**Right-angle gearbox for farm machines**

**Who needs it and why**
- Builders of mowers, augers and conveyors need to turn a drive through 90 degrees at unchanged speed.
- They want a closed, oil-filled bevel gearbox that bolts on as a unit.

**What it must do**
- Ratio 1:1. Either shaft may drive, in either direction.
- Seen from their own ends, both shafts turn the same way.
- Pass 40 hp (30 kW) at 1,800 rpm in spells of up to five minutes, between longer light running.
- Bearings last 1,500 hours at full power with coupling drive. Some customers will fit pulleys or sprockets.
- Rotary free play at a shaft of 1 degree at most; end float of 0.2 mm at most.

**What it must fit**
- Shaft ends: 1 in diameter, 2-1/4 in long, with 1/4 x 1/8 in keyseats to ANSI B17.1.
- Two opposite mounting faces, parallel to both shafts, each with four 3/8-16 UNC holes on a 4-1/4 in square. Either face may be underneath; both shafts stay level.
- Body without shaft ends: at most 180 x 165 mm in plan, either way round, and 120 mm high.
- Dry mass: at most 12 kg, so that one person can fit it.

**Environment and service**
- Outdoors from -20 °C, in rain, dust and crop waste. Oil no hotter than 90 °C.
- A dealer can change shaft seals without opening the box, and can take up bearing wear.

**Business**
- 3,000 a year.
- A middle-priced product: cost matters, but field failures cost more.
- We are a driveline maker with our own machining, gear finishing, heat treatment, welding and paint. Outside suppliers offer castings in iron and light metal, forgings, pressings, extrusions, sintered parts, plastics mouldings and catalogue components.

**Design reasoning**

**1. What the load asks for**

- Torque is 29,800 W / (2π × 30 rev/s) = 158 N m on each shaft.
- The mounting bolts take both torques as tipping. With bolts 54 mm from each axis, one torque gives 158 / (4 × 0.054) = 0.73 kN per bolt, so the worst bolt sees about 1.5 kN.
- At 2% loss, full power leaves about 600 W of heat in the box. This limits the length of a spell.

**2. Two equal straight bevel gears**

The teeth have module 4, 18 teeth, a 20 degree pressure angle and a 16 mm face. At mid-face the pitch radius is 30.3 mm, so a tooth carries 158 / 0.0303 = 5.2 kN. Separation and thrust are each 5.2 × tan 20° × cos 45° = 1.3 kN.

- Spiral teeth would run more quietly, but their thrust changes with the direction of rotation and could pull the pinion inward. Straight teeth always push both gears outward, onto solid shoulders.
- Contact stress is estimated at 1,170 MPa, against about 1,500 MPa for carburised 20MnCr5. A pair of 60 mm pitch diameter, with its face in proportion, would reach 1,170 × (72/60)^1.5 = 1,540 MPa.
- Module 5 would need an opening of about 97 mm. With the same iron and pads around it the box would be 124 mm high, over the limit.

**3. The gear sits away from the output end**

The output gear is on the side of the closed cap. On the keyed side it would turn the output the wrong way.

**4. A one-piece iron box with three openings**

A box split through the shafts would put every bearing seat across a joint, and one mounting face on each half. One casting with three 78 mm bores lets the 76 mm gears in and keeps the seats whole.

Aluminium would be lighter, but iron already meets the mass limit. The cross shaft's cup shoulders are 144 mm apart. With a 70 K rise, aluminium would add about 0.1 mm of end float over a steel shaft, half the allowance.

The four pads on each mounting face stand 3.2 mm proud. They keep the oil plugs and nameplate below the mounting plane. A full 112 mm flange would stick out 3.6 mm past each plane, so the flanges have flats 98.4 mm apart.

**5. The pinion overhangs its bearings**

A bearing in front of the pinion would have to fit between its face, 27.5 mm from the cross axis, and the 31 mm cross shaft. That leaves 12 mm, and the small bearing is 14.2 mm wide.

So both bearings stand behind the pinion, with the backs of their cones facing away from each other, which spreads their load centres to about 28 mm. The teeth act about 12 mm in front, so the inner bearing carries 5.2 × (28 + 12) / 28 = 7.4 kN. It is therefore the larger L68149/L68110; the other three places take L44643/L44610.

A boss 18 mm longer would still fit the envelope and cut this load to about 6.6 kN. I keep the short boss because its estimated life is already above the target and it gives all three covers the same outside.

**6. Setting the pinion without a nut**

Only 2.6 mm lies between the outer cone and the seal's inner face, too little for a nut. Instead:

- A ground spacer between shaft shoulder and outer cone sets the play. It comes in 0.025 mm steps from 2.5 to 3.5 mm.
- A backing washer and circlip hold the cone.
- The outer cup is 50.29 mm across and cannot pass the 38.1 mm seal bore. It enters from inside, through the larger cup's seat, and bears on a retaining ring.
- Gear thrust goes from the pinion's back through the large bearing to a step in the iron. The ring takes inward pushes on the shaft and the axial force that the two tapered bearings set up between them.

**7. Shims set the mesh and the cross shaft**

Leaves of 0.2 and 0.15 mm make any pack from 0.3 mm up in steps of 0.05 mm. The sum under the two caps sets the cross shaft's end float. Moving leaves from one cap to the other, and changing the pinion's pack, sets backlash and contact.

**8. Shafts and gear seat**

The keyseat leaves a round core of 21.8 mm in the shaft end. Shear there is 16 × 158,000 / (π × 21.8³) = 78 MPa. Tooth load also bends the cross shaft at the gear seat by about 120 N m, or 110 MPa on a 22.4 mm core. Fatigue at both keyseats must still be worked out.

The output gear is pressed on with 0.04 mm of interference over a 1/4 in key. If the key alone carried the torque, it would see 12,150 N / (2.78 × 28.6 mm) = 153 MPa, against a yield of about 750 MPa.

**9. Oil and seals**

- The fill is 0.32 litre of 80W-90. It should stand a few millimetres below the axes, so the gears dip and splash.
- Four 8 mm channels behind the pinion's cups feed both bearings and drain the seal room. With either face down, two of them lie low.
- A G1/4 port in each mounting side fills or drains.
- Shaft seals press in flush from outside. A bore plug closes the same bore in the far cap.

**Making the pieces at 3,000 a year**

- **Housing, caps, pinion housing:** sand-cast iron, then machined. They need draft, fillets and machining stock. The housing's core is supported through its three openings.
- **Pinion shaft and mitre gear:** 20MnCr5 forged with teeth, then turned, flanks finished, carburised, seats ground and the pair lapped. The pinion is one piece with its shaft.
- **Cross shaft:** turned from tempered 42CrMo4 bar, seal track induction hardened, seats ground.
- **Spacer:** turned C45 with ground faces.
- **Shims:** stamped DC01 steel.
- **Nameplate:** cut from aluminium sheet and printed.
- **Bought:** bearings, seals, bore plug, O-rings, key, circlips, washers, M8 x 22 flange screws, oil plugs and rivets.

**Assembly**

1. Press the cups into both caps; fit O-rings.
2. Load the pinion housing from inside: outer cone, outer cup, retaining ring, inner cup.
3. Choose the spacer. Press the large cone onto the pinion shaft, add the spacer, then press the shaft into the outer cone. Gauge the play; fit washer and circlip.
4. Key and press the gear onto the cross shaft, then both cones.
5. Screw on the open cap with its shims. Insert the cross shaft from the other side and fit the closed cap with its shims.
6. Insert the pinion cartridge with its shims. Check end float, backlash and contact, correct the shims, and tighten with thread lock.
7. Press in seals and bore plug with the keyseats covered.
8. Fit oil plugs, leak test, paint, and rivet on the nameplate.

**Check against the brief**

| Target | Verdict |
|---|---|
| 1:1, same direction from both ends; either shaft drives, either way | Met: 18 teeth on each gear, gear on the far side; tooth thrust is outward both ways |
| 40 hp at 1,800 rpm | Gear key met by calculation; shaft fatigue and tooth root stress to be worked out, teeth to be tested |
| Oil below 90 °C after five minutes | To be tested. Metal and oil store about 5.2 kJ/K, so 600 W adds about 35 K |
| 1,500 bearing hours | To be tested. The inner pinion bearing is estimated at 2,100 hours with coupling drive |
| Free play 1 degree | Met: 0.4 mm at worst setting over a 36 mm radius is 0.64 degrees |
| End float 0.2 mm | Met by setting: pinion 0 to 0.09 mm, cross shaft within 0.13 mm |
| Shaft ends and mounting holes | Met: 25.38 x 57.15 mm, keyseats 1/4 x 1/8 in; 3/8-16 on a 107.95 mm square |
| Body 180 x 165 x 120 mm | Met: 162 x 146 x 104.8 mm |
| 12 kg dry | Met: 9.9 kg |
| Either face down | Layout met; oil reach to be tested |
| Outdoor sealing from -20 °C | To be tested |
| Seals and wear | Seals met: they come out from outside. Shims take up cross shaft wear. Not met for a pinion built with the 2.5 mm spacer: shorter spacers and washers over 1.4 mm must be added |
| Middle price | Not costed; needs prices at 3,000 a year |

**Weak spots and open points**

- A 2 kN belt pull from the worst side cuts the pinion bearing to an estimated 600 to 800 hours at 40 hp. Heavy belts and chains belong on the cross shaft. Whether the buyer needs them on the pinion is still to be asked; if so, the 18 mm longer boss must be drawn.
- The case cannot shed the heat of full power as fast as it arises, so 40 hp is not a continuous rating.
- The contact stress leaves little room for heavy shocks. The buyer has yet to name the peak torque; if it is more than the teeth and shafts can take, a slip clutch or shear bolt must limit it.
- With a shaft upright, its upper bearing would run dry.
- There is no breather, so the seals must hold the pressure of the warm box. Air sealed in at 20 °C gains 0.24 bar by 90 °C, and 0.44 bar if sealed in at -20 °C; the swelling oil adds to both. Seals rated for that, or a breather, must be chosen.

design.py (build123d, millimetres) builds the pieces and their assembly, and ends with product, the parts list, where each made piece names the folder of its shop programs. Its other words: bodies: what moves as one, the first standing still; joins: how the copies of a body hold; joints: a tree, each at 0 in the pose drawn; flexible: thin and springy; couples: gears, screws, belts and cables; order: each copy with the way it comes from, and how far; show: about six seconds of the product at work; stands: false if it is held, hung or bolted down; mounted: what a wall, door or bench holds; part_of: the larger machine; yearly: how many are made in a year; spec: the ratings, loads, sizes and flows of such a product; fills: oil, gas, sand, potting or vacuum in a vessel, not drawn; tolerances: datums, sizes and fits that matter, by piece.

FILE: design.py
"""Right angle bevel gearbox, 1:1, 40 hp at 1,800 rpm."""
from collections import namedtuple
from math import acos, asin, atan, cos, pi, radians, sin, sqrt, tan

from build123d import *


INCH = 25.4
LEAD, DRILL_TIP = 0.5, 140
JOURNAL_PRESS, CUP_PRESS, CUP_PUSH, SEAL_PRESS, BORE_PLUG_PRESS = 0.04, 0.05, 0.02, 0.15, 0.25  # interference on the diameter

# Housing. Places along a shaft count from the point where the two axes cross.
WIDTH, HEIGHT, CORNER_R, DRAFT = 130, 104.8, 6.5, 1
PAD, PAD_H, PAD_SLOPE, PAD_R, PAD_BLEND, PAD_BREAK = 33.5, 3.2, 20, 3, 2.5, 0.5
ROOF = HEIGHT / 2 - PAD_H
MOUNT_SQUARE, MOUNT_D, MOUNT_PITCH, MOUNT_MOUTH = 4.25 * INCH, 3 / 8 * INCH, INCH / 16, 10.5  # 3/8-16 UNC
MOUNT_DRILL, MOUNT_DEPTH = 7.95, 17
SEAT, SEAT_D = 63, 114
BORE_D, BORE_LEAD, BORE_END = 78, 1.5, 39
WALL, FLANGED_WALL, ROOM_CORNER_R, ROOM_R = 7, 12, 10, 4
LEDGE, LEDGE_Z, PORT_BOSS_D, PORT_BOSS_H = 41, 24, 26, 3  # the bosses clear the bar that bores both cross bores in line
PORT_D, PORT_PITCH, PORT_DRILL = 13.16, 1.337, 11.8  # G1/4 to ISO 228, tapped through wall and boss
PORT_SEAT_D, PORT_SEAT_DEPTH = 25, 1.5

# Tapered roller bearings: L68149/L68110 behind the pinion, L44643/L44610 at the other three places
Bearing = namedtuple("Bearing", "bore outside width cone cup race angle rib nose radius")
SMALL = Bearing(bore=INCH, outside=50.29, width=14.22, cone=14.73, cup=10.67, race=47, angle=14, rib=37, nose=31, radius=1.3)
LARGE = Bearing(bore=34.99, outside=59.13, width=15.88, cone=16.76, cup=11.94, race=56, angle=15.5, rib=46, nose=40, radius=3.5)
RIB_W, CUP_R = 2.5, 1.3

# Circlips: JV 50x2 behind the pinion's outer cup, SH-100 behind its outer cone
Circlip = namedtuple("Circlip", "groove_d groove_w thickness section gap")
CUP_RING = Circlip(groove_d=53, groove_w=2.15, thickness=2, section=4.6, gap=6)
SHAFT_RING = Circlip(groove_d=23.88, groove_w=1.17, thickness=1.07, section=3, gap=4)
RING_LIP, RING_ROOM = 1.5, 0.25  # the inner cup backs the groove's lip; the outer cup slides out of the ring's way by RING_ROOM

# Caps, their screws and seals
SHIM_T, THIN_SHIM_T, SHIM_PLAY = 0.2, 0.15, 0.4  # these two leaves make any pack from 0.3 mm up, in steps of 0.05
FLANGE_D, FLANGE_T, FLANGE_R, FLAT_R, FLANGE_DRAFT = 112, 9.5, 1.2, 4, 2
BOSS_D, BOSS_H, BOSS_R, BOSS_DRAFT = 62, 17.5, 3, 3
FLANGE_AT = SEAT + SHIM_T + 2 * THIN_SHIM_T
BOSS_AT = FLANGE_AT + BOSS_H
SCREW_CIRCLE, SCREW_HOLE, SPOT_D, GRIP = 94, 9, 19, 8.5
SCREW_D, SCREW_PITCH, SCREW_L, HEAD_AF, HEAD_H, HEAD_FLANGE_D = 8, 1.25, 22, 13, 8.1, 18  # DIN 6921
SCREW_DRILL, SCREW_DEPTH, SCREW_MOUTH = 6.8, 15, 8.6
PILOT_D, PILOT_L, SLEEVE_L, PILOT_LEAD = BORE_D - 0.02, 14, 20, 1  # g6 in H7
O_RING_D, CORD, GROOVE_D, GROOVE_W, GROOVE_AT = 73, 2.5, 74, 3.4, 3.2  # the O-ring is stretched into its groove
BELL_D, CAGE_ROOM_D, ABUTMENT_D, ROOM_TOP = 64, 48, 44.5, 11.5
SEAL_D = 1.5 * INCH
SEAL_W, SEAL_STOP_D = 3 / 16 * INCH, 36
CHANNELS, CHANNEL_W = 4, 8
CHANNEL_STEPS = [(33.5, 0), (28, 9)]  # how far out an oil channel reaches, and up to where

# Straight mitre gears
MODULE, TEETH, PRESSURE_ANGLE, FACE, BACKLASH = 4, 18, 20, 16, 0.2
CROWN, TIP_RELIEF = 0.02, 0.02  # taken off each flank at toe and heel, and at the tip
GEAR_D, GEAR_FRONT, GEAR_BACK = 76, 27.5, 40
GEAR_BORE, GEAR_LEAD, HUB_D, HUB_END, HUB_R = 26, 1, 44, 58, 3
PITCH_CONE = radians(45)
CONE_DISTANCE = MODULE * TEETH / 2 / sin(PITCH_CONE)
MID_FACE = CONE_DISTANCE - FACE / 2
TIP_CONE = PITCH_CONE + atan(MODULE / CONE_DISTANCE)
ROOT_CONE = PITCH_CONE - atan(1.25 * MODULE / CONE_DISTANCE)
BASE_CONE = asin(sin(PITCH_CONE) * cos(radians(PRESSURE_ANGLE)))

# Along the pinion: inner bearing, ring, outer bearing, washer, circlip. The spacer lies between the shaft's shoulder and the outer cone
SPACER_D, SPACER_BORE, SPACER_L, WASHER_D, WASHER_T = 33, 25.5, 2.5, 1.375 * INCH, 1.4  # shortest spacer and thickest washer, for the narrowest bearings
INNER_CUP = GEAR_BACK + LARGE.width
RING_AT = INNER_CUP + RING_LIP
OUTER_CUP = RING_AT + CUP_RING.thickness
OUTER_CONE = OUTER_CUP + SMALL.width
PINION_SHOULDER = OUTER_CONE - SMALL.cone - SPACER_L
SHAFT_GROOVE_AT = OUTER_CONE + WASHER_T + SHAFT_RING.thickness - SHAFT_RING.groove_w

# Shaft ends: 1 x 2-1/4 in with 1/4 x 1/8 in keyseats to ANSI B17.1
SHAFT_D, SHAFT_END, END_CHAMFER = INCH - 0.02, BOSS_AT + 2.25 * INCH, 1.5
SHAFT_TIP = [(SHAFT_D / 2, SHAFT_END - END_CHAMFER), (SHAFT_D / 2 - END_CHAMFER, SHAFT_END)]
KEY_W, KEY_PLAY, KEYSEAT_L, KEYSEAT_BREAK = INCH / 4, 0.05, 55, 0.25
KEYSEAT_W = KEY_W + KEY_PLAY / 2
key_floor = lambda d: (sqrt(d**2 - KEY_W**2) - KEY_W) / 2
END_KEYSEAT = (key_floor(INCH), SHAFT_END + KEY_W, SHAFT_END - KEYSEAT_L + KEY_W / 2)  # floor, and the centres of its round ends
KEYSEAT_LIP = sqrt(SHAFT_D**2 - KEYSEAT_W**2) / 2 - KEYSEAT_BREAK  # where its flanks end and the chamfer of their edges begins
END_TAP, END_PITCH, END_MOUTH = 5, 0.8, 6
END_DRILL, END_DEPTH = 4.2, 10
OUTPUT_TURN = 160
INPUT_TURN = OUTPUT_TURN - 1.5 * 360 / TEETH

# The shafts inside the box
JOURNAL_D, LARGE_JOURNAL_D, GEAR_SEAT_D = (bore + JOURNAL_PRESS for bore in (SMALL.bore, LARGE.bore, GEAR_BORE))
COLLAR_D, SHOULDER_R, CENTRE_D, CROSS_TAIL = 31, 0.8, 4, HUB_END + SMALL.cone + 1
KEY_L, KEY_CHAMFER, KEYWAY_R = 1.125 * INCH, 0.4, 0.5
KEY_FLOOR = key_floor(GEAR_BORE)
KEY_TOP = KEY_FLOOR + KEY_W + 0.15
GEAR_KEYSEAT = (KEY_FLOOR, -GEAR_FRONT - KEY_L, -GEAR_FRONT)

# Nameplate and oil plugs
PLATE_W, PLATE_L, PLATE_T, PLATE_R, PLATE_AT = 24, 59, 0.5, 1, 50
RIVET_SPAN, RIVET_HOLE, RIVET_HEAD_D, RIVET_HEAD_H = 53, 2.2, 3.2, 1.2
RIVET_D, RIVET_L, RIVET_DRILL, RIVET_DEPTH = 1.79, 4.8, 1.7, 5.5
PLUG_D, PLUG_H, PLUG_AF, PLUG_SOCKET, PLUG_MOUTH = 18, 3, 6, 7, 7.5  # DIN 908
PLUG_L, PLUG_WASHER_T = 12, 1

# The three flanged sides, z pointing out, and the two mounting faces
FRONT = Plane((0, 0, 0), (1, 0, 0), (0, -1, 0))
REAR = Plane((0, 0, 0), (-1, 0, 0), (0, 1, 0))
RIGHT = Plane((0, 0, 0), (0, 1, 0), (1, 0, 0))
TOP, BOTTOM = Plane.XY, Plane((0, 0, 0), (1, 0, 0), (0, 0, -1))
SIDES = (FRONT, REAR, RIGHT)
SCREW_AT = SCREW_CIRCLE / 2 * cos(radians(45))
SCREWS = [(x * SCREW_AT, y * SCREW_AT) for x, y in ((1, 1), (-1, 1), (-1, -1), (1, -1))]
MOUNTS = [(x * MOUNT_SQUARE / 2, y * MOUNT_SQUARE / 2) for x, y in ((1, 1), (-1, 1), (-1, -1), (1, -1))]
RIVETS = [(PLATE_AT, y * RIVET_SPAN / 2) for y in (1, -1)]


def half_section(*corners):
    """A sketch to revolve about z, from corners (r, z) or (r, z, fillet radius)."""
    with BuildSketch(Plane.XZ) as sketch:
        Polygon(*[c[:2] for c in corners], align=None)
        for r, z, radius in (c for c in corners if len(c) == 3):
            fillet(sketch.vertices().sort_by_distance((r, z, 0))[0], radius)
    return sketch.sketch.face()


def point(d, angle=DRILL_TIP):
    """Length of a drill's or countersink's cone."""
    return d / 2 / tan(radians(angle / 2))


def drill_depth(depth, pitch):
    return depth + 3 * pitch


def tapped_hole(d, pitch, drill, depth, mouth, angle=90):
    """A blind thread below z = 0, with its countersink and the drilled hole beneath it."""
    floor = -drill_depth(depth, pitch)
    with BuildPart() as hole:
        revolve(half_section((0, 0), (mouth / 2, 0), (d / 2, -point(mouth - d, angle)), (d / 2, -depth), (drill / 2, -depth),
                             (drill / 2, floor), (0, floor - point(drill))))
    return hole.part


def oil_room():
    """The cored room, narrower above and below for the tapped holes, with a boss behind each port"""
    ceiling = ROOF - WALL
    with BuildPart() as room:
        for plain_wall, reach, height in ((WALL, WIDTH / 2 - FLANGED_WALL, LEDGE_Z), (WALL + 1, LEDGE, ceiling)):
            with BuildSketch():
                with Locations((plain_wall - WIDTH / 2, 0)):
                    RectangleRounded(WIDTH / 2 - plain_wall + reach, 2 * reach, ROOM_CORNER_R, align=(Align.MIN, Align.CENTER))
            extrude(amount=height, taper=DRAFT)
            fillet(room.edges().group_by(Axis.Z)[-1], ROOM_R)
        with BuildSketch(TOP.offset(ceiling)):
            Circle(PORT_BOSS_D / 2 + PORT_BOSS_H)
        extrude(amount=-PORT_BOSS_H, taper=45, mode=Mode.SUBTRACT)
        mirror(about=Plane.XY)
    return room.part


def housing_outside(pad_height=PAD_H):
    """The box and its eight pads, drafted from the parting at mid height."""
    with BuildPart() as box:
        Box(2 * WIDTH, 2 * WIDTH, ROOF, align=(Align.CENTER, Align.CENTER, Align.MIN))
        with BuildSketch(TOP.offset(ROOF)):
            with GridLocations(WIDTH, WIDTH, 2, 2):
                RectangleRounded(2 * PAD, 2 * PAD, PAD_R)
        extrude(amount=pad_height, taper=PAD_SLOPE)
        fillet([e for wire in box.faces().filter_by_position(Axis.Z, ROOF, ROOF)[0].inner_wires() for e in wire.edges()], PAD_BLEND)
        with BuildSketch():
            RectangleRounded(WIDTH, WIDTH, CORNER_R)
        extrude(amount=HEIGHT, taper=DRAFT, mode=Mode.INTERSECT)
        mirror(about=Plane.XY)
    return box.part


def opening():
    """The seat of a flange, and the bore for its pilot with a lead-in for the O-ring."""
    mouth = BORE_D / 2 + BORE_LEAD * tan(radians(30))
    with BuildPart() as cut:
        revolve(half_section((0, BORE_END), (BORE_D / 2, BORE_END), (BORE_D / 2, SEAT - BORE_LEAD), (mouth, SEAT),
                             (SEAT_D / 2, SEAT), (SEAT_D / 2, BOSS_AT), (0, BOSS_AT)))
    return cut.part


def make_housing():
    mount = tapped_hole(MOUNT_D, MOUNT_PITCH, MOUNT_DRILL, MOUNT_DEPTH, MOUNT_MOUTH)
    screw = tapped_hole(SCREW_D, SCREW_PITCH, SCREW_DRILL, SCREW_DEPTH, SCREW_MOUTH)
    with BuildPart() as housing:
        add(housing_outside())
        levels = housing.edges().group_by(Axis.Z)
        chamfer(levels[0] + levels[-1], PAD_BREAK)
        add(oil_room(), mode=Mode.SUBTRACT)
        for side in SIDES:
            add(Location(side) * opening(), mode=Mode.SUBTRACT)
            with Locations(side.offset(SEAT)), Locations(SCREWS):
                add(screw, mode=Mode.SUBTRACT)
        for face in (TOP, BOTTOM):
            with Locations(face.offset(HEIGHT / 2)), Locations(MOUNTS):
                add(mount, mode=Mode.SUBTRACT)
            with Locations(face.offset(ROOF)):
                CounterBoreHole(PORT_D / 2, PORT_SEAT_D / 2, PORT_SEAT_DEPTH, 2 * WALL)
        with Locations(TOP.offset(ROOF)), Locations(RIVETS):
            Hole(RIVET_DRILL / 2, RIVET_DEPTH)
    return housing.part


def flange_outline():
    """Round, with two flats that lie flush with the housing."""
    with BuildSketch() as flange:
        Circle(FLANGE_D / 2)
        Rectangle(2 * FLANGE_D, 2 * ROOF, mode=Mode.INTERSECT)
        fillet(flange.vertices().filter_by(lambda v: abs(v.Y) > 1), FLAT_R)
    return flange.sketch


def cap_outside():
    """Flange and boss as cast, alike on all three sides; z = 0 is the flange's face."""
    foot, top = BOSS_D / 2 + 2 * BOSS_R, BOSS_D / 2 - (BOSS_H - FLANGE_T) * tan(radians(BOSS_DRAFT))
    with BuildPart() as cap:
        extrude(flange_outline(), FLANGE_T, taper=FLANGE_DRAFT)
        fillet(cap.edges().group_by(Axis.Z)[-1], FLANGE_R)
        revolve(half_section((0, 0), (foot, 0), (foot, FLANGE_T), (BOSS_D / 2, FLANGE_T, BOSS_R), (top, BOSS_H, BOSS_R), (0, BOSS_H)))
    return cap.part


def ring_groove(inner_d, outer_d, start, width):
    return half_section((inner_d / 2, start), (outer_d / 2, start), (outer_d / 2, start + width), (inner_d / 2, start + width))


def pilot(length):
    """Corners (r, z) from a cap's inner end to its flange"""
    return [(PILOT_D / 2 - PILOT_LEAD, -length), (PILOT_D / 2, PILOT_LEAD - length), (PILOT_D / 2, 0)]


def cup_seat(d, shoulder, room_d):
    """Corners (r, z) from a cup's shoulder, through the room behind it, to the lip that stops the seal"""
    return [(d / 2, shoulder), (room_d / 2, shoulder), (room_d / 2, ROOM_TOP), (SEAL_STOP_D / 2, ROOM_TOP)]


def bearing_cap_bore():
    seat, shoulder = SMALL.outside - CUP_PRESS, HUB_END + SMALL.width - FLANGE_AT
    return [(BELL_D / 2, -PILOT_L), (seat / 2, shoulder - SMALL.cup - LEAD), *cup_seat(seat, shoulder, ABUTMENT_D)]


def pinion_housing_bore():
    """The outer cup drops through the inner cup's seat; the step between the two takes the pinion's thrust"""
    inner, outer, step = (LARGE.outside - CUP_PRESS) / 2, SMALL.outside - CUP_PUSH, INNER_CUP - FLANGE_AT
    return [(inner + LEAD, -SLEEVE_L), (inner, LEAD - SLEEVE_L), (inner, step), (outer / 2, step),
            *cup_seat(outer, OUTER_CUP + SMALL.cup + RING_ROOM - FLANGE_AT, CAGE_ROOM_D)]


def seal_bore():
    return [(SEAL_STOP_D / 2, BOSS_H - SEAL_W), (SEAL_D / 2, BOSS_H - SEAL_W), (SEAL_D / 2, BOSS_H - LEAD), (SEAL_D / 2 + LEAD, BOSS_H)]


def flanged_cap(bore):
    end = bore[0][1]
    with BuildPart() as cap:
        add(cap_outside())
        revolve(half_section((0, end), *pilot(-end), (0, 0)))
        revolve(half_section((0, end), *bore, *seal_bore(), (0, BOSS_H)), mode=Mode.SUBTRACT)
        revolve(ring_groove(GROOVE_D, BORE_D, -GROOVE_AT - GROOVE_W, GROOVE_W), mode=Mode.SUBTRACT)
        with Locations((0, 0, FLANGE_T)), Locations(SCREWS):
            CounterBoreHole(SCREW_HOLE / 2, SPOT_D / 2, FLANGE_T - GRIP, FLANGE_T)
    return cap.part


def make_bearing_cap():
    return flanged_cap(bearing_cap_bore())


def make_pinion_housing():
    """Channels behind the cups lead oil in between the bearings and back from the seal, and take the claws of a puller"""
    with BuildPart() as housing:
        add(flanged_cap(pinion_housing_bore()))
        revolve(ring_groove(CAGE_ROOM_D, CUP_RING.groove_d, RING_AT - FLANGE_AT, CUP_RING.groove_w), mode=Mode.SUBTRACT)
        for reach, floor in CHANNEL_STEPS:
            with BuildSketch(Plane.XY.offset(floor)):
                with PolarLocations(reach / 2, CHANNELS, 180 / CHANNELS):
                    SlotOverall(reach, CHANNEL_W)
            extrude(amount=-floor - SLEEVE_L, mode=Mode.SUBTRACT)
    return housing.part


def make_shim(thickness=SHIM_T):
    with BuildPart() as shim:
        with BuildSketch():
            add(flange_outline())
            Circle((BORE_D + SHIM_PLAY) / 2, mode=Mode.SUBTRACT)
            with Locations(SCREWS):
                Circle(SCREW_HOLE / 2, mode=Mode.SUBTRACT)
        extrude(amount=thickness)
    return shim.part


def ray(cone, turn=0):
    """The unit vector from the gear's apex at that cone angle, turned about the gear's axis."""
    return Vector(sin(cone) * cos(turn), sin(cone) * sin(turn), cos(cone))


def crowning(distance):
    return CROWN * (2 * (distance - MID_FACE) / FACE) ** 2


def half_gap(cone, distance, stock=0):
    """Half the angle between two flanks at that cone angle and distance from the apex: spherical involutes, crowned and relieved at the tip."""
    roll = lambda a: acos(min(1, cos(a) / cos(BASE_CONE))) / sin(BASE_CONE) - acos(min(1, tan(BASE_CONE) / tan(a)))
    eased = crowning(distance) + TIP_RELIEF * max(0, (cone - PITCH_CONE) / (TIP_CONE - PITCH_CONE)) ** 2 - stock
    return (pi + BACKLASH / MODULE) / (2 * TEETH) + roll(cone) - roll(PITCH_CONE) + eased / (distance * sin(cone))


def gap_section(distance, stock=0):
    """A tooth gap across the pitch line, with a fully round root; stock is what the forging leaves on it."""
    pitch_line, top = ray(PITCH_CONE), TIP_CONE + (0.3 + 2 * stock) / distance
    plane = Plane(pitch_line * distance, (0, 1, 0), pitch_line)
    place = lambda v: plane.to_local_coords(v * distance / v.dot(pitch_line))
    cones = [BASE_CONE + (top - BASE_CONE) * (k / 6) ** 2 for k in range(7)]
    left, right = ([place(ray(a, side * half_gap(a, distance, stock))) for a in cones] for side in (1, -1))
    with BuildSketch(plane) as section:
        with BuildLine():
            Spline(left)
            Spline(right)
            ThreePointArc(left[0], place(ray(ROOT_CONE + stock / distance)), right[0])
            Line(left[-1], right[-1])
        make_face()
    return section.sketch.face()


def tooth_gap(stock=0):
    with BuildPart() as gap:
        loft([gap_section(MID_FACE + way * (FACE / 2 + 1), stock) for way in (-1, 0, 1)])
    return gap.part


def gear_rim():
    """The blank's corners (r, z) from the front face over the tips to the back face."""
    toe, heel = (CONE_DISTANCE - FACE) * sqrt(2), CONE_DISTANCE * sqrt(2)
    toe_tip = toe / (1 + tan(TIP_CONE))
    return [(toe - GEAR_FRONT, GEAR_FRONT), (toe - toe_tip, toe_tip), (GEAR_D / 2, GEAR_D / 2 / tan(TIP_CONE)),
            (GEAR_D / 2, heel - GEAR_D / 2), (heel - GEAR_BACK, GEAR_BACK)]


def hub_outline():
    """Corners (r, z) from the gear's back to the end of its hub, which bears on a cone."""
    return [(HUB_D / 2, GEAR_BACK, HUB_R), (HUB_D / 2, HUB_END - 1), (HUB_D / 2 - 1, HUB_END)]


def make_mitre_gear():
    """The origin is the apex of the pitch cone. The keyway's corners lie under two teeth, with a whole tooth depth of rim over it."""
    r, gap = GEAR_BORE / 2, tooth_gap()
    with BuildPart() as gear:
        revolve(half_section((r, GEAR_FRONT + GEAR_LEAD), (r + GEAR_LEAD, GEAR_FRONT), *gear_rim(), *hub_outline(), (r + LEAD, HUB_END), (r, HUB_END - LEAD)))
        with PolarLocations(0, TEETH):
            add(gap, mode=Mode.SUBTRACT)
        with BuildSketch():
            RectangleRounded(KEY_TOP, KEYSEAT_W, KEYWAY_R, align=(Align.MIN, Align.CENTER))
        extrude(amount=HUB_END, mode=Mode.SUBTRACT)
    return gear.part


def cross_shaft_outline():
    """Corners (r, z) from the blind end to the keyed end; the gear passes clear over the cone's journal, and seats on the collar"""
    journal, seat, collar = JOURNAL_D / 2, GEAR_SEAT_D / 2, COLLAR_D / 2
    return [(journal - LEAD, -CROSS_TAIL), (journal, 2 * LEAD - CROSS_TAIL), (journal, LEAD - HUB_END), (seat, 3 * LEAD - HUB_END),
            (seat, -GEAR_FRONT, SHOULDER_R), (collar, -GEAR_FRONT), (collar, HUB_END), (journal, HUB_END, SHOULDER_R), (journal, CROSS_TAIL),
            (SHAFT_D / 2, CROSS_TAIL + 1), *SHAFT_TIP]


def pinion_shank_outline():
    """Corners (r, z) from the pinion's back to the keyed end, over which both cones go on"""
    large, journal = LARGE_JOURNAL_D / 2, JOURNAL_D / 2
    return [(large, GEAR_BACK, HUB_R), (large, PINION_SHOULDER - 2 * LEAD), (large - LEAD, PINION_SHOULDER), (journal, PINION_SHOULDER, SHOULDER_R),
            (journal, SHAFT_GROOVE_AT), (SHAFT_D / 2, SHAFT_GROOVE_AT + SHAFT_RING.groove_w), *SHAFT_TIP]


def keyseat_outline(level, a, b):
    with BuildSketch(Plane.YZ.offset(level)) as slot:
        SlotCenterPoint((0, (a + b) / 2), (0, b), KEYSEAT_W)
    return slot.sketch


def keyed_shaft(outline, *keyseats):
    """A shaft between centres, with its keyseats in line; the edges of the open one are broken."""
    start = outline[0][1]
    with BuildPart() as shaft:
        revolve(half_section((0, start + point(CENTRE_D, 60)), (CENTRE_D / 2, start), *outline, (0, SHAFT_END)))
        add(Pos(Z=SHAFT_END) * tapped_hole(END_TAP, END_PITCH, END_DRILL, END_DEPTH, END_MOUTH, 60), mode=Mode.SUBTRACT)
        for keyseat in keyseats:
            extrude(keyseat_outline(*keyseat), COLLAR_D / 2, mode=Mode.SUBTRACT)
        extrude(keyseat_outline(KEYSEAT_LIP, *END_KEYSEAT[1:]), KEY_W / 2, taper=-45, mode=Mode.SUBTRACT)
    return shaft.part


def make_cross_shaft():
    return keyed_shaft(cross_shaft_outline(), END_KEYSEAT, GEAR_KEYSEAT)


def make_pinion_shaft():
    """The pinion is forged in one with its shaft"""
    gap = tooth_gap()
    with BuildPart() as shaft:
        add(keyed_shaft(gear_rim() + pinion_shank_outline(), END_KEYSEAT))
        revolve(ring_groove(SHAFT_RING.groove_d, COLLAR_D, SHAFT_GROOVE_AT, SHAFT_RING.groove_w), mode=Mode.SUBTRACT)
        with PolarLocations(0, TEETH):
            add(gap, mode=Mode.SUBTRACT)
    return shaft.part


def make_spacer():
    """Ground in steps of 0.025 mm from 2.5 to 3.5; its length sets the pinion's bearings"""
    with BuildPart() as spacer:
        with BuildSketch():
            Circle(SPACER_D / 2)
            Circle(SPACER_BORE / 2, mode=Mode.SUBTRACT)
        extrude(amount=SPACER_L)
        chamfer(spacer.edges().filter_by(GeomType.CIRCLE).group_by(SortBy.RADIUS)[0], SHOULDER_R)
    return spacer.part


def make_nameplate():
    with BuildPart() as plate:
        with BuildSketch():
            RectangleRounded(PLATE_W, PLATE_L, PLATE_R)
            with GridLocations(0, RIVET_SPAN, 1, 2):
                Circle(RIVET_HOLE / 2, mode=Mode.SUBTRACT)
        extrude(amount=PLATE_T)
    return plate.part


# Bought parts


def race(b, z):
    """Radius of a bearing's outer raceway, z from the back of its cone."""
    return b.race / 2 - (z - b.width + b.cup) * tan(radians(b.angle))


def make_cone(b):
    """z = 0 is the back face; inner ring, rollers and cage are one body that turns with the shaft"""
    r, rib, nose, end, film = b.bore / 2, b.rib / 2, b.nose / 2, b.width - 1, 0.01
    with BuildPart() as cone:
        revolve(half_section((r, 0, b.radius), (rib, 0), (rib, RIB_W), (race(b, RIB_W) - film, RIB_W), (race(b, end) - film, end),
                             (nose, end), (nose, b.cone), (r, b.cone, LEAD)))
    return cone.part


def make_cup(b):
    front = b.width - b.cup
    with BuildPart() as cup:
        revolve(half_section((race(b, front), front), (b.outside / 2, front, LEAD), (b.outside / 2, b.width, CUP_R), (race(b, b.width), b.width)))
    return cup.part


def make_circlip(clip, outside):
    """Drawn at an even width, without the holes for pliers"""
    with BuildPart() as ring:
        with BuildSketch():
            Circle(outside / 2)
            Circle(outside / 2 - clip.section, mode=Mode.SUBTRACT)
            Rectangle(clip.gap, outside, align=(Align.CENTER, Align.MIN), mode=Mode.SUBTRACT)
        extrude(amount=clip.thickness)
    return ring.part


def make_seal():
    """z = 0 is its outer face, and the lip points to the oil; steel case, lip and spring are one body"""
    r, case = SHAFT_D / 2, (SEAL_D + SEAL_PRESS) / 2
    with BuildPart() as seal:
        revolve(half_section((case, 0, 0.6), (case, -SEAL_W), (case - 1.2, -SEAL_W), (case - 1.2, -1.7), (r + 2.5, -1.7), (r + 2.5, -4.2),
                             (r + 0.8, -4.2), (r - 0.2, -3.4), (r - 0.2, -3), (r + 1, -1.7), (r, -1), (r + 1.5, -0.5), (case - 1.8, -0.5), (case - 1.5, 0)))
    return seal.part


def make_bore_plug():
    """A steel cup in a rubber skin of 0.7 mm, which the bore squeezes by 18%; drawn as one body"""
    case, wall = (SEAL_D + BORE_PLUG_PRESS) / 2, 1.5
    with BuildPart() as plug:
        Cylinder(case, SEAL_W, align=(Align.CENTER, Align.CENTER, Align.MAX))
        fillet(plug.edges().group_by(Axis.Z)[-1], LEAD)
        with BuildSketch(Plane.XY.offset(-wall)):
            Circle(case - wall)
        extrude(amount=-SEAL_W, mode=Mode.SUBTRACT)
    return plug.part


def make_flange_screw():
    r, flat, rim = SCREW_D / 2, HEAD_AF / 2, HEAD_FLANGE_D / 2
    with BuildPart() as screw:
        with BuildSketch():
            RegularPolygon(flat, 6, major_radius=False)
        extrude(amount=HEAD_H)
        revolve(half_section((0, 0), (flat + 1.5, 0), (flat + 1.5, HEAD_H - 1), (flat - 0.3, HEAD_H), (flat - 1.5, HEAD_H),
                             (flat - 1.8, HEAD_H - 0.3), (0, HEAD_H - 0.3)), mode=Mode.INTERSECT)
        revolve(half_section((0, -SCREW_L), (r, -SCREW_L), (r, 0), (rim, 0), (rim, 1.6, LEAD), (flat - 0.1, 2.6), (0, 2.6)))
    return screw.part


def make_oil_plug():
    with BuildPart() as plug:
        revolve(half_section((0, -PLUG_L), (PORT_D / 2, -PLUG_L), (PORT_D / 2, 0), (PLUG_D / 2, 0), (PLUG_D / 2, PLUG_H, 0.8), (0, PLUG_H)))
        with BuildSketch(Plane.XY.offset(PLUG_H)):
            RegularPolygon(PLUG_AF / 2, 6, major_radius=False)
        extrude(amount=-PLUG_SOCKET, mode=Mode.SUBTRACT)
        revolve(half_section((0, PLUG_H), (PLUG_MOUTH / 2, PLUG_H), (0, PLUG_H - point(PLUG_MOUTH, 120))), mode=Mode.SUBTRACT)
    return plug.part


def make_washer(bore, outside, thickness):
    with BuildPart() as washer:
        with BuildSketch():
            Circle(outside / 2)
            Circle(bore / 2, mode=Mode.SUBTRACT)
        extrude(amount=thickness)
    return washer.part


def make_key():
    with BuildPart() as key:
        Box(KEY_W, KEY_W, KEY_L, align=(Align.MIN, Align.CENTER, Align.MIN))
        chamfer(key.edges().filter_by(Axis.Z), KEY_CHAMFER)
    return key.part


def make_rivet():
    """Its steep flutes, 1.9 mm over their crests, cut into the iron; drawn plain at their mean"""
    r, head = RIVET_D / 2, RIVET_HEAD_D / 2
    with BuildPart() as rivet:
        revolve(half_section((0, -RIVET_L), (r, -RIVET_L), (r, 0), (head, 0), (head, RIVET_HEAD_H, 1.1), (0, RIVET_HEAD_H)))
    return rivet.part


if __name__ == "__main__":
    centre = Pos(0, 0, HEIGHT / 2)
    front, rear, right, top, bottom = (centre * Location(p) for p in (*SIDES, TOP, BOTTOM))
    sides, faces = (front, rear, right), (top, bottom)
    pinion, cross = right * Rot(Z=INPUT_TURN), front * Rot(Z=OUTPUT_TURN)
    flip = Rot(X=180)
    tail = cross * flip
    bearings = [front * Pos(Z=HUB_END), rear * Pos(Z=HUB_END), right * Pos(Z=OUTER_CONE) * flip]
    port_seat = ROOF - PORT_SEAT_DEPTH
    cap, shim, thin_shim, cone, cup, seal = make_bearing_cap(), make_shim(), make_shim(THIN_SHIM_T), make_cone(SMALL), make_cup(SMALL), make_seal()
    screw, plug, rivet = make_flange_screw(), make_oil_plug(), make_rivet()
    o_ring, plug_washer = Torus((GROOVE_D + CORD) / 2, CORD / 2), make_washer(PORT_D + 0.2, PLUG_D, PLUG_WASHER_T)
    assembly = Compound(children=[
        centre * make_housing(),  # Housing-1
        *[side * Pos(Z=FLANGE_AT) * cap for side in (front, rear)],  # Bearing cap
        right * Pos(Z=FLANGE_AT) * make_pinion_housing(),  # Pinion housing-1
        *[side * Pos(Z=SEAT) * shim for side in sides],  # Shim
        *[side * Pos(Z=FLANGE_AT - k * THIN_SHIM_T) * thin_shim for side in sides for k in (1, 2)],  # Thin shim
        *[side * Pos(Z=FLANGE_AT - GROOVE_AT - GROOVE_W / 2) * o_ring for side in sides],  # O-ring
        *[side * Pos(x, y, FLANGE_AT + GRIP) * screw for side in sides for x, y in SCREWS],  # Cap screw
        pinion * make_pinion_shaft(),  # Pinion shaft-1
        cross * make_cross_shaft(),  # Cross shaft-1
        tail * make_mitre_gear(),  # Mitre gear-1
        tail * Pos(KEY_FLOOR, 0, GEAR_FRONT) * make_key(),  # Gear key-1
        *[place * cone for place in bearings],  # Bearing cone
        *[place * cup for place in bearings],  # Bearing cup
        right * Pos(Z=GEAR_BACK) * make_cone(LARGE),  # Pinion bearing cone-1
        right * Pos(Z=GEAR_BACK) * make_cup(LARGE),  # Pinion bearing cup-1
        right * Pos(Z=RING_AT) * make_circlip(CUP_RING, CUP_RING.groove_d),  # Retaining ring-1
        right * Pos(Z=PINION_SHOULDER) * make_spacer(),  # Spacer-1
        right * Pos(Z=OUTER_CONE) * make_washer(SPACER_BORE, WASHER_D, WASHER_T),  # Backing washer-1
        right * Pos(Z=OUTER_CONE + WASHER_T) * make_circlip(SHAFT_RING, SHAFT_RING.groove_d + 2 * SHAFT_RING.section),  # Shaft circlip-1
        *[side * Pos(Z=BOSS_AT) * seal for side in (front, right)],  # Shaft seal
        rear * Pos(Z=BOSS_AT) * make_bore_plug(),  # Bore plug-1
        *[face * Pos(Z=port_seat) * plug_washer for face in faces],  # Sealing washer
        *[face * Pos(Z=port_seat + PLUG_WASHER_T) * plug for face in faces],  # Oil plug
        top * Pos(PLATE_AT, 0, ROOF) * make_nameplate(),  # Nameplate-1
        *[top * Pos(x, y, ROOF + PLATE_T) * rivet for x, y in RIVETS],  # Drive rivet
    ])

PAINT = "#bcbdcb paint"  # the box is sprayed once assembled, over screw heads, plugs and seals; here each piece has its own coat
SMALL_BEARING = "tapered roller bearing L44643/L44610, 25.4 x 50.29 x 14.22"
LARGE_BEARING = "tapered roller bearing L68149/L68110, 34.99 x 59.13 x 15.88"
screws = lambda side: [f"Cap screw-{4 * side + k}" for k in (1, 2, 3, 4)]
shims = lambda side: [f"Thin shim-{2 * side + 1}", f"Thin shim-{2 * side + 2}", f"Shim-{side + 1}"]
thread = lambda d, pitch, end: [{"male": True, "d": d, "pitch": pitch, "from": [0, 0, 0], "to": [0, 0, end]}]
flanks = lambda x, z: [{"at": [x, way * KEYSEAT_W / 2, z], "place": 0.02} for way in (1, -1)]  # the width between them is gauged to +0.05 / 0, ANSI B17.1
shaft_end = [{"at": [-SHAFT_D / 2, 0, BOSS_AT], "size": "js6", "position": 0.02, "ra": 0.4}, *flanks(END_KEYSEAT[0] + 1, SHAFT_END - KEYSEAT_L / 2)]
product = {
    "name": "Right angle bevel gearbox, 1:1, 40 hp",
    "yearly": 3000,
    "pieces": {
        "Housing": {"folder": "housing", "material": "cast iron", "finish": PAINT},
        "Bearing cap": {"folder": "bearing_cap", "material": "cast iron", "finish": PAINT},
        "Pinion housing": {"folder": "pinion_housing", "material": "cast iron", "finish": PAINT},
        "Shim": {"folder": "shim", "material": "steel DC01", "finish": "steel"},
        "Thin shim": {"folder": "thin_shim", "material": "steel DC01", "finish": "steel"},
        "Pinion shaft": {"folder": "pinion_shaft", "material": "case-hardening steel 20MnCr5", "finish": "steel"},
        "Cross shaft": {"folder": "cross_shaft", "material": "alloy steel 42CrMo4", "finish": "steel"},
        "Mitre gear": {"folder": "mitre_gear", "material": "case-hardening steel 20MnCr5", "finish": "steel"},
        "Spacer": {"folder": "spacer", "material": "steel C45", "finish": "steel"},
        "Nameplate": {"folder": "nameplate", "material": "aluminium 5052-H32", "finish": "aluminium"},
        "Bearing cone": {"bought": SMALL_BEARING, "material": "bearing steel 100Cr6", "finish": "steel", "grams": 75},
        "Bearing cup": {"bought": SMALL_BEARING, "material": "bearing steel 100Cr6", "finish": "steel", "grams": 40},
        "Pinion bearing cone": {"bought": LARGE_BEARING, "material": "bearing steel 100Cr6", "finish": "steel", "grams": 110},
        "Pinion bearing cup": {"bought": LARGE_BEARING, "material": "bearing steel 100Cr6", "finish": "steel", "grams": 55},
        "Retaining ring": {"bought": "inverted internal circlip JV 50x2, for a DIN 472 groove", "material": "spring steel", "finish": "blackened steel", "flexible": True},
        "Shaft circlip": {"bought": "external circlip SH-100, 1 in x 0.042 in", "material": "spring steel", "finish": "blackened steel", "flexible": True},
        "Backing washer": {"bought": "hardened shim washer 1 x 1-3/8 in, in thicknesses of 0.5 to 1.4 mm", "material": "spring steel", "finish": "steel"},
        "Gear key": {"bought": "square parallel key 1/4 x 1/4 x 1-1/8 in, ANSI B17.1, quenched and tempered", "material": "alloy steel 42CrMo4", "finish": "steel"},
        "O-ring": {"bought": f"ORING {O_RING_D}x{CORD}", "material": "rubber NBR"},
        "Shaft seal": {"bought": "radial shaft seal 1 x 1-1/2 x 3/16 in, NBR lip with garter spring, steel case", "material": "rubber NBR",
                       "finish": PAINT, "inside": "black rubber", "grams": 12},
        "Bore plug": {"bought": "end cap seal 1-1/2 x 3/16 in, NBR on steel", "material": "rubber NBR", "finish": PAINT, "grams": 12},
        "Cap screw": {"bought": "hexagon flange screw DIN 6921 M8x22 8.8, with thread lock", "material": "bolt steel 23MnB4", "finish": PAINT,
                      "threads": thread(SCREW_D, SCREW_PITCH, -SCREW_L)},
        "Oil plug": {"bought": "hexagon socket screw plug DIN 908 G1/4", "material": "cold-heading steel C10C", "finish": PAINT,
                     "threads": thread(PORT_D, PORT_PITCH, -PLUG_L)},
        "Sealing washer": {"bought": "sealing washer G1/4, 13.3 x 18 x 1, soft aluminium", "material": "aluminium 1050-H14", "finish": "aluminium"},
        "Drive rivet": {"bought": "knurled round head drive rivet, type U No. 0 x 3/16 in, case-hardened", "material": "cold-heading steel C10C", "finish": "zinc steel"},
    },
    "bodies": {
        "case": ["Housing-1"],
        "input": ["Pinion shaft-1", "Pinion bearing cone-1", "Spacer-1", "Bearing cone-3", "Backing washer-1", "Shaft circlip-1"],
        "output": ["Cross shaft-1", "Mitre gear-1", "Gear key-1", "Bearing cone-1", "Bearing cone-2"],
    },
    "joins": [
        *[[piece, "Cross shaft-1", "press"] for piece in ("Mitre gear-1", "Bearing cone-1", "Bearing cone-2")],
        *[[piece, "Pinion shaft-1", "press"] for piece in ("Pinion bearing cone-1", "Bearing cone-3")],
        *[[f"Bearing cup-{k}", f"Bearing cap-{k}", "press"] for k in (1, 2)],
        *[[piece, "Pinion housing-1", "press"] for piece in ("Pinion bearing cup-1", "Bearing cup-3")],
        ["Retaining ring-1", "Pinion housing-1", "snap"], ["Shaft circlip-1", "Pinion shaft-1", "snap"],
        ["Shaft seal-1", "Bearing cap-1", "press"], ["Shaft seal-2", "Pinion housing-1", "press"], ["Bore plug-1", "Bearing cap-2", "press"],
        *[[f"Drive rivet-{k}", "Housing-1", "press"] for k in (1, 2)],
    ],
    "joints": [
        {"name": "input", "type": "hinge", "on": "case", "moves": "input", "at": [RING_AT, 0, HEIGHT / 2], "axis": [1, 0, 0]},
        {"name": "output", "type": "hinge", "on": "case", "moves": "output", "at": [0, 0, HEIGHT / 2], "axis": [0, -1, 0]},
    ],
    "couples": [{"follows": "output", "drive": "input", "ratio": 1, "between": ["Mitre gear-1", "Pinion shaft-1"]}],
    "order": [
        {"group": "pinion shaft", "steps": [
            {"put": ["Pinion shaft-1"]},
            {"put": ["Pinion bearing cone-1"], "from": [1, 0, 0], "travel": 105},
            # The spacer is picked for 0.15 to 0.175 mm of end play on a slip-fit mandrel, with the bearings in their housing and the outer cup
            # drawn up to its ring. The cones swell as they are pressed on, which leaves 0 to 0.09 mm; each cartridge is gauged for that
            {"put": ["Spacer-1"], "from": [1, 0, 0], "travel": 90}]},
        {"group": "pinion cartridge", "steps": [
            {"put": ["Pinion housing-1"]},
            {"put": ["Bearing cone-3"], "from": [-1, 0, 0], "travel": 40},
            {"put": ["Bearing cup-3"], "from": [-1, 0, 0], "travel": 40},
            {"put": ["Retaining ring-1"], "from": [-1, 0, 0], "travel": 30},
            {"put": ["Pinion bearing cup-1"], "from": [-1, 0, 0], "travel": 20},
            # The outer cone stands on a tube through the seal's bore, and the shaft is pressed into it up to the spacer.
            # For service the shaft is pressed back out, and the cups follow it
            {"put": ["@pinion shaft"], "from": [-1, 0, 0], "travel": 100},
            # The thickest washer that lets the circlip into its groove
            {"put": ["Backing washer-1"], "from": [1, 0, 0], "travel": 70},
            {"put": ["Shaft circlip-1"], "from": [1, 0, 0], "travel": 70},
            *[{"put": [piece], "from": [-1, 0, 0], "travel": 50} for piece in (*shims(2), "O-ring-3")]]},
        {"group": "cross shaft", "steps": [
            {"put": ["Cross shaft-1"]},
            {"put": ["Gear key-1"], "from": [cos(radians(OUTPUT_TURN)), 0, sin(radians(OUTPUT_TURN))], "travel": 20},
            {"put": ["Mitre gear-1"], "from": [0, 1, 0], "travel": 60},
            {"put": ["Bearing cone-2"], "from": [0, 1, 0], "travel": 25},
            {"put": ["Bearing cone-1"], "from": [0, -1, 0], "travel": 95}]},
        *[{"group": name, "steps": [
            {"put": [f"Bearing cap-{k}"]},
            *[{"put": [piece], "from": [0, way, 0], "travel": 30} for piece in (f"Bearing cup-{k}", *shims(k - 1), f"O-ring-{k}")]]}
          for name, k, way in (("open cap", 1, 1), ("blind cap", 2, -1))],
        # Caps and cartridge go in once for measuring, and again with the right shims; only the second time is listed
        {"put": ["Housing-1"]},
        {"put": ["@open cap"], "from": [0, -1, 0], "travel": 30},
        {"put": screws(0), "from": [0, -1, 0], "travel": 30},
        {"put": ["@cross shaft"], "from": [0, 1, 0], "travel": 215},
        {"put": ["@blind cap"], "from": [0, 1, 0], "travel": 30},
        {"put": screws(1), "from": [0, 1, 0], "travel": 30},
        {"put": ["@pinion cartridge"], "from": [1, 0, 0], "travel": 60},
        {"put": screws(2), "from": [1, 0, 0], "travel": 30},
        {"put": ["Shaft seal-1"], "from": [0, -1, 0], "travel": 70},
        {"put": ["Shaft seal-2"], "from": [1, 0, 0], "travel": 70},
        {"put": ["Bore plug-1"], "from": [0, 1, 0], "travel": 15},
        *[{"put": [f"{piece}-{k}"], "from": [0, 0, way], "travel": 20} for k, way in ((2, -1), (1, 1)) for piece in ("Sealing washer", "Oil plug")],
        {"put": ["Nameplate-1"], "from": [0, 0, 1], "travel": 15},
        {"put": ["Drive rivet-1", "Drive rivet-2"], "from": [0, 0, 1], "travel": 15},
    ],
    "show": [{"move": {"input": -720}, "seconds": 6, "steady": True}],
    "fills": [{"in": "Housing-1", "of": "mineral oil", "litres": 0.32}],  # 80W-90; the box ships dry, and its user fills it
    "tolerances": {
        "Housing": {"general": "ISO 2768-mK", "datums": [[MOUNT_SQUARE / 2 - PAD / 2, MOUNT_SQUARE / 2, -HEIGHT / 2], [0, PILOT_L / 2 - SEAT, 0], [SEAT, BORE_D / 2 + CORD, 0]],
                    "features": [*[{"at": list(side.z_dir * (SEAT - PILOT_L / 2)), "d": BORE_D, "size": "H7", "position": 0.03, "ra": 1.6} for side in SIDES],
                                 *[{"at": list(side.from_local_coords((SCREW_CIRCLE / 2, 0, SEAT))), "place": 0.05} for side in SIDES]]},
        **{cap: {"general": "ISO 2768-mK", "datums": [[SCREW_CIRCLE / 2, 0, 0], [PILOT_D / 2, 0, -GROOVE_AT / 2]],
                 "features": [*[{"at": [PILOT_D / 2, 0, z], "size": "js6"} for z in (-GROOVE_AT / 2, 3 - PILOT_L)],
                              *[{"at": [d / 2, 0, z - FLANGE_AT], "size": "H7", "position": 0.02, "ra": 1.6} for d, z in cups],
                              {"at": [cups[0][0] / 2 - 2, 0, shoulder - FLANGE_AT], "place": 0.05},
                              {"at": [SEAL_D / 2, 0, BOSS_H - SEAL_W / 2], "size": "JS8", "position": 0.05}]}
           for cap, shoulder, cups in (("Bearing cap", HUB_END + SMALL.width, [(SMALL.outside - CUP_PRESS, HUB_END + SMALL.cup)]),
                                       ("Pinion housing", INNER_CUP, [(LARGE.outside - CUP_PRESS, GEAR_BACK + LARGE.cup), (SMALL.outside - CUP_PUSH, OUTER_CONE - SMALL.cup)]))},
        # Teeth of gear and pinion: ISO 17485 grade 8, run-out 0.04 to the bore or the journals, Ra 0.8 as lapped
        "Mitre gear": {"general": "ISO 2768-mK", "datums": [[1 - COLLAR_D / 2, 0, GEAR_FRONT], [-GEAR_BORE / 2, 0, GEAR_BACK]],
                       "features": [{"at": [-GEAR_BORE / 2, 0, GEAR_BACK], "size": "H6", "ra": 0.8}, {"at": [-COLLAR_D / 2, 0, HUB_END], "place": 0.03},
                                    *flanks(KEY_TOP - 1, GEAR_BACK)]},
        "Cross shaft": {"general": "ISO 2768-mK", "datums": [[-JOURNAL_D / 2, 0, HUB_END + SMALL.cone / 2], [1 - COLLAR_D / 2, 0, -GEAR_FRONT]],
                        "features": [*[{"at": [-d / 2, 0, z], "size": "js5", "ra": 0.8}
                                       for d, z in ((JOURNAL_D, HUB_END + SMALL.cone / 2), (JOURNAL_D, -HUB_END - SMALL.cone / 2), (GEAR_SEAT_D, -GEAR_BACK))],
                                     {"at": [1 - COLLAR_D / 2, 0, HUB_END], "place": 0.05}, *flanks(KEY_FLOOR + 1, -GEAR_BACK), *shaft_end]},
        "Pinion shaft": {"general": "ISO 2768-mK", "datums": [[-LARGE_JOURNAL_D / 2, 0, GEAR_BACK + LARGE.cone / 2], [-LARGE.rib / 2, 0, GEAR_BACK]],
                         "features": [*[{"at": [-d / 2, 0, z], "size": "js5", "ra": 0.8}
                                        for d, z in ((LARGE_JOURNAL_D, GEAR_BACK + LARGE.cone / 2), (JOURNAL_D, OUTER_CONE - SMALL.cone / 2))],
                                      {"at": [-COLLAR_D / 2, 0, PINION_SHOULDER], "place": 0.05}, *shaft_end]},
    },
    "part_of": "mower, auger or conveyor drive",
    "stands": False,
    "mounted": ["Housing-1"],
    "spec": {
        "size": [WIDTH / 2 + SHAFT_END, BOSS_AT + SHAFT_END, HEIGHT],
        "grams": 9900,
        "watts": 29800,  # passed from shaft to shaft in intermittent duty
        "rpm": 1800,
        "use": "farm machine, outdoor",
        "celsius": [-20, 90],
        "mates": [["Pinion shaft-1", "keyed shaft 1 in"], ["Cross shaft-1", "keyed shaft 1 in"], ["Housing-1", "3/8-16"], ["Housing-1", "holes 108"]],
        "loads": [{"joint": "input", "newton_metres": 158}, {"joint": "output", "newton_metres": 158}],
        "work": [{"drive": "input", "by": "motor", "out": "output", "travel": 360, "newtons": 150000, "rated": 158000}],
    },
}
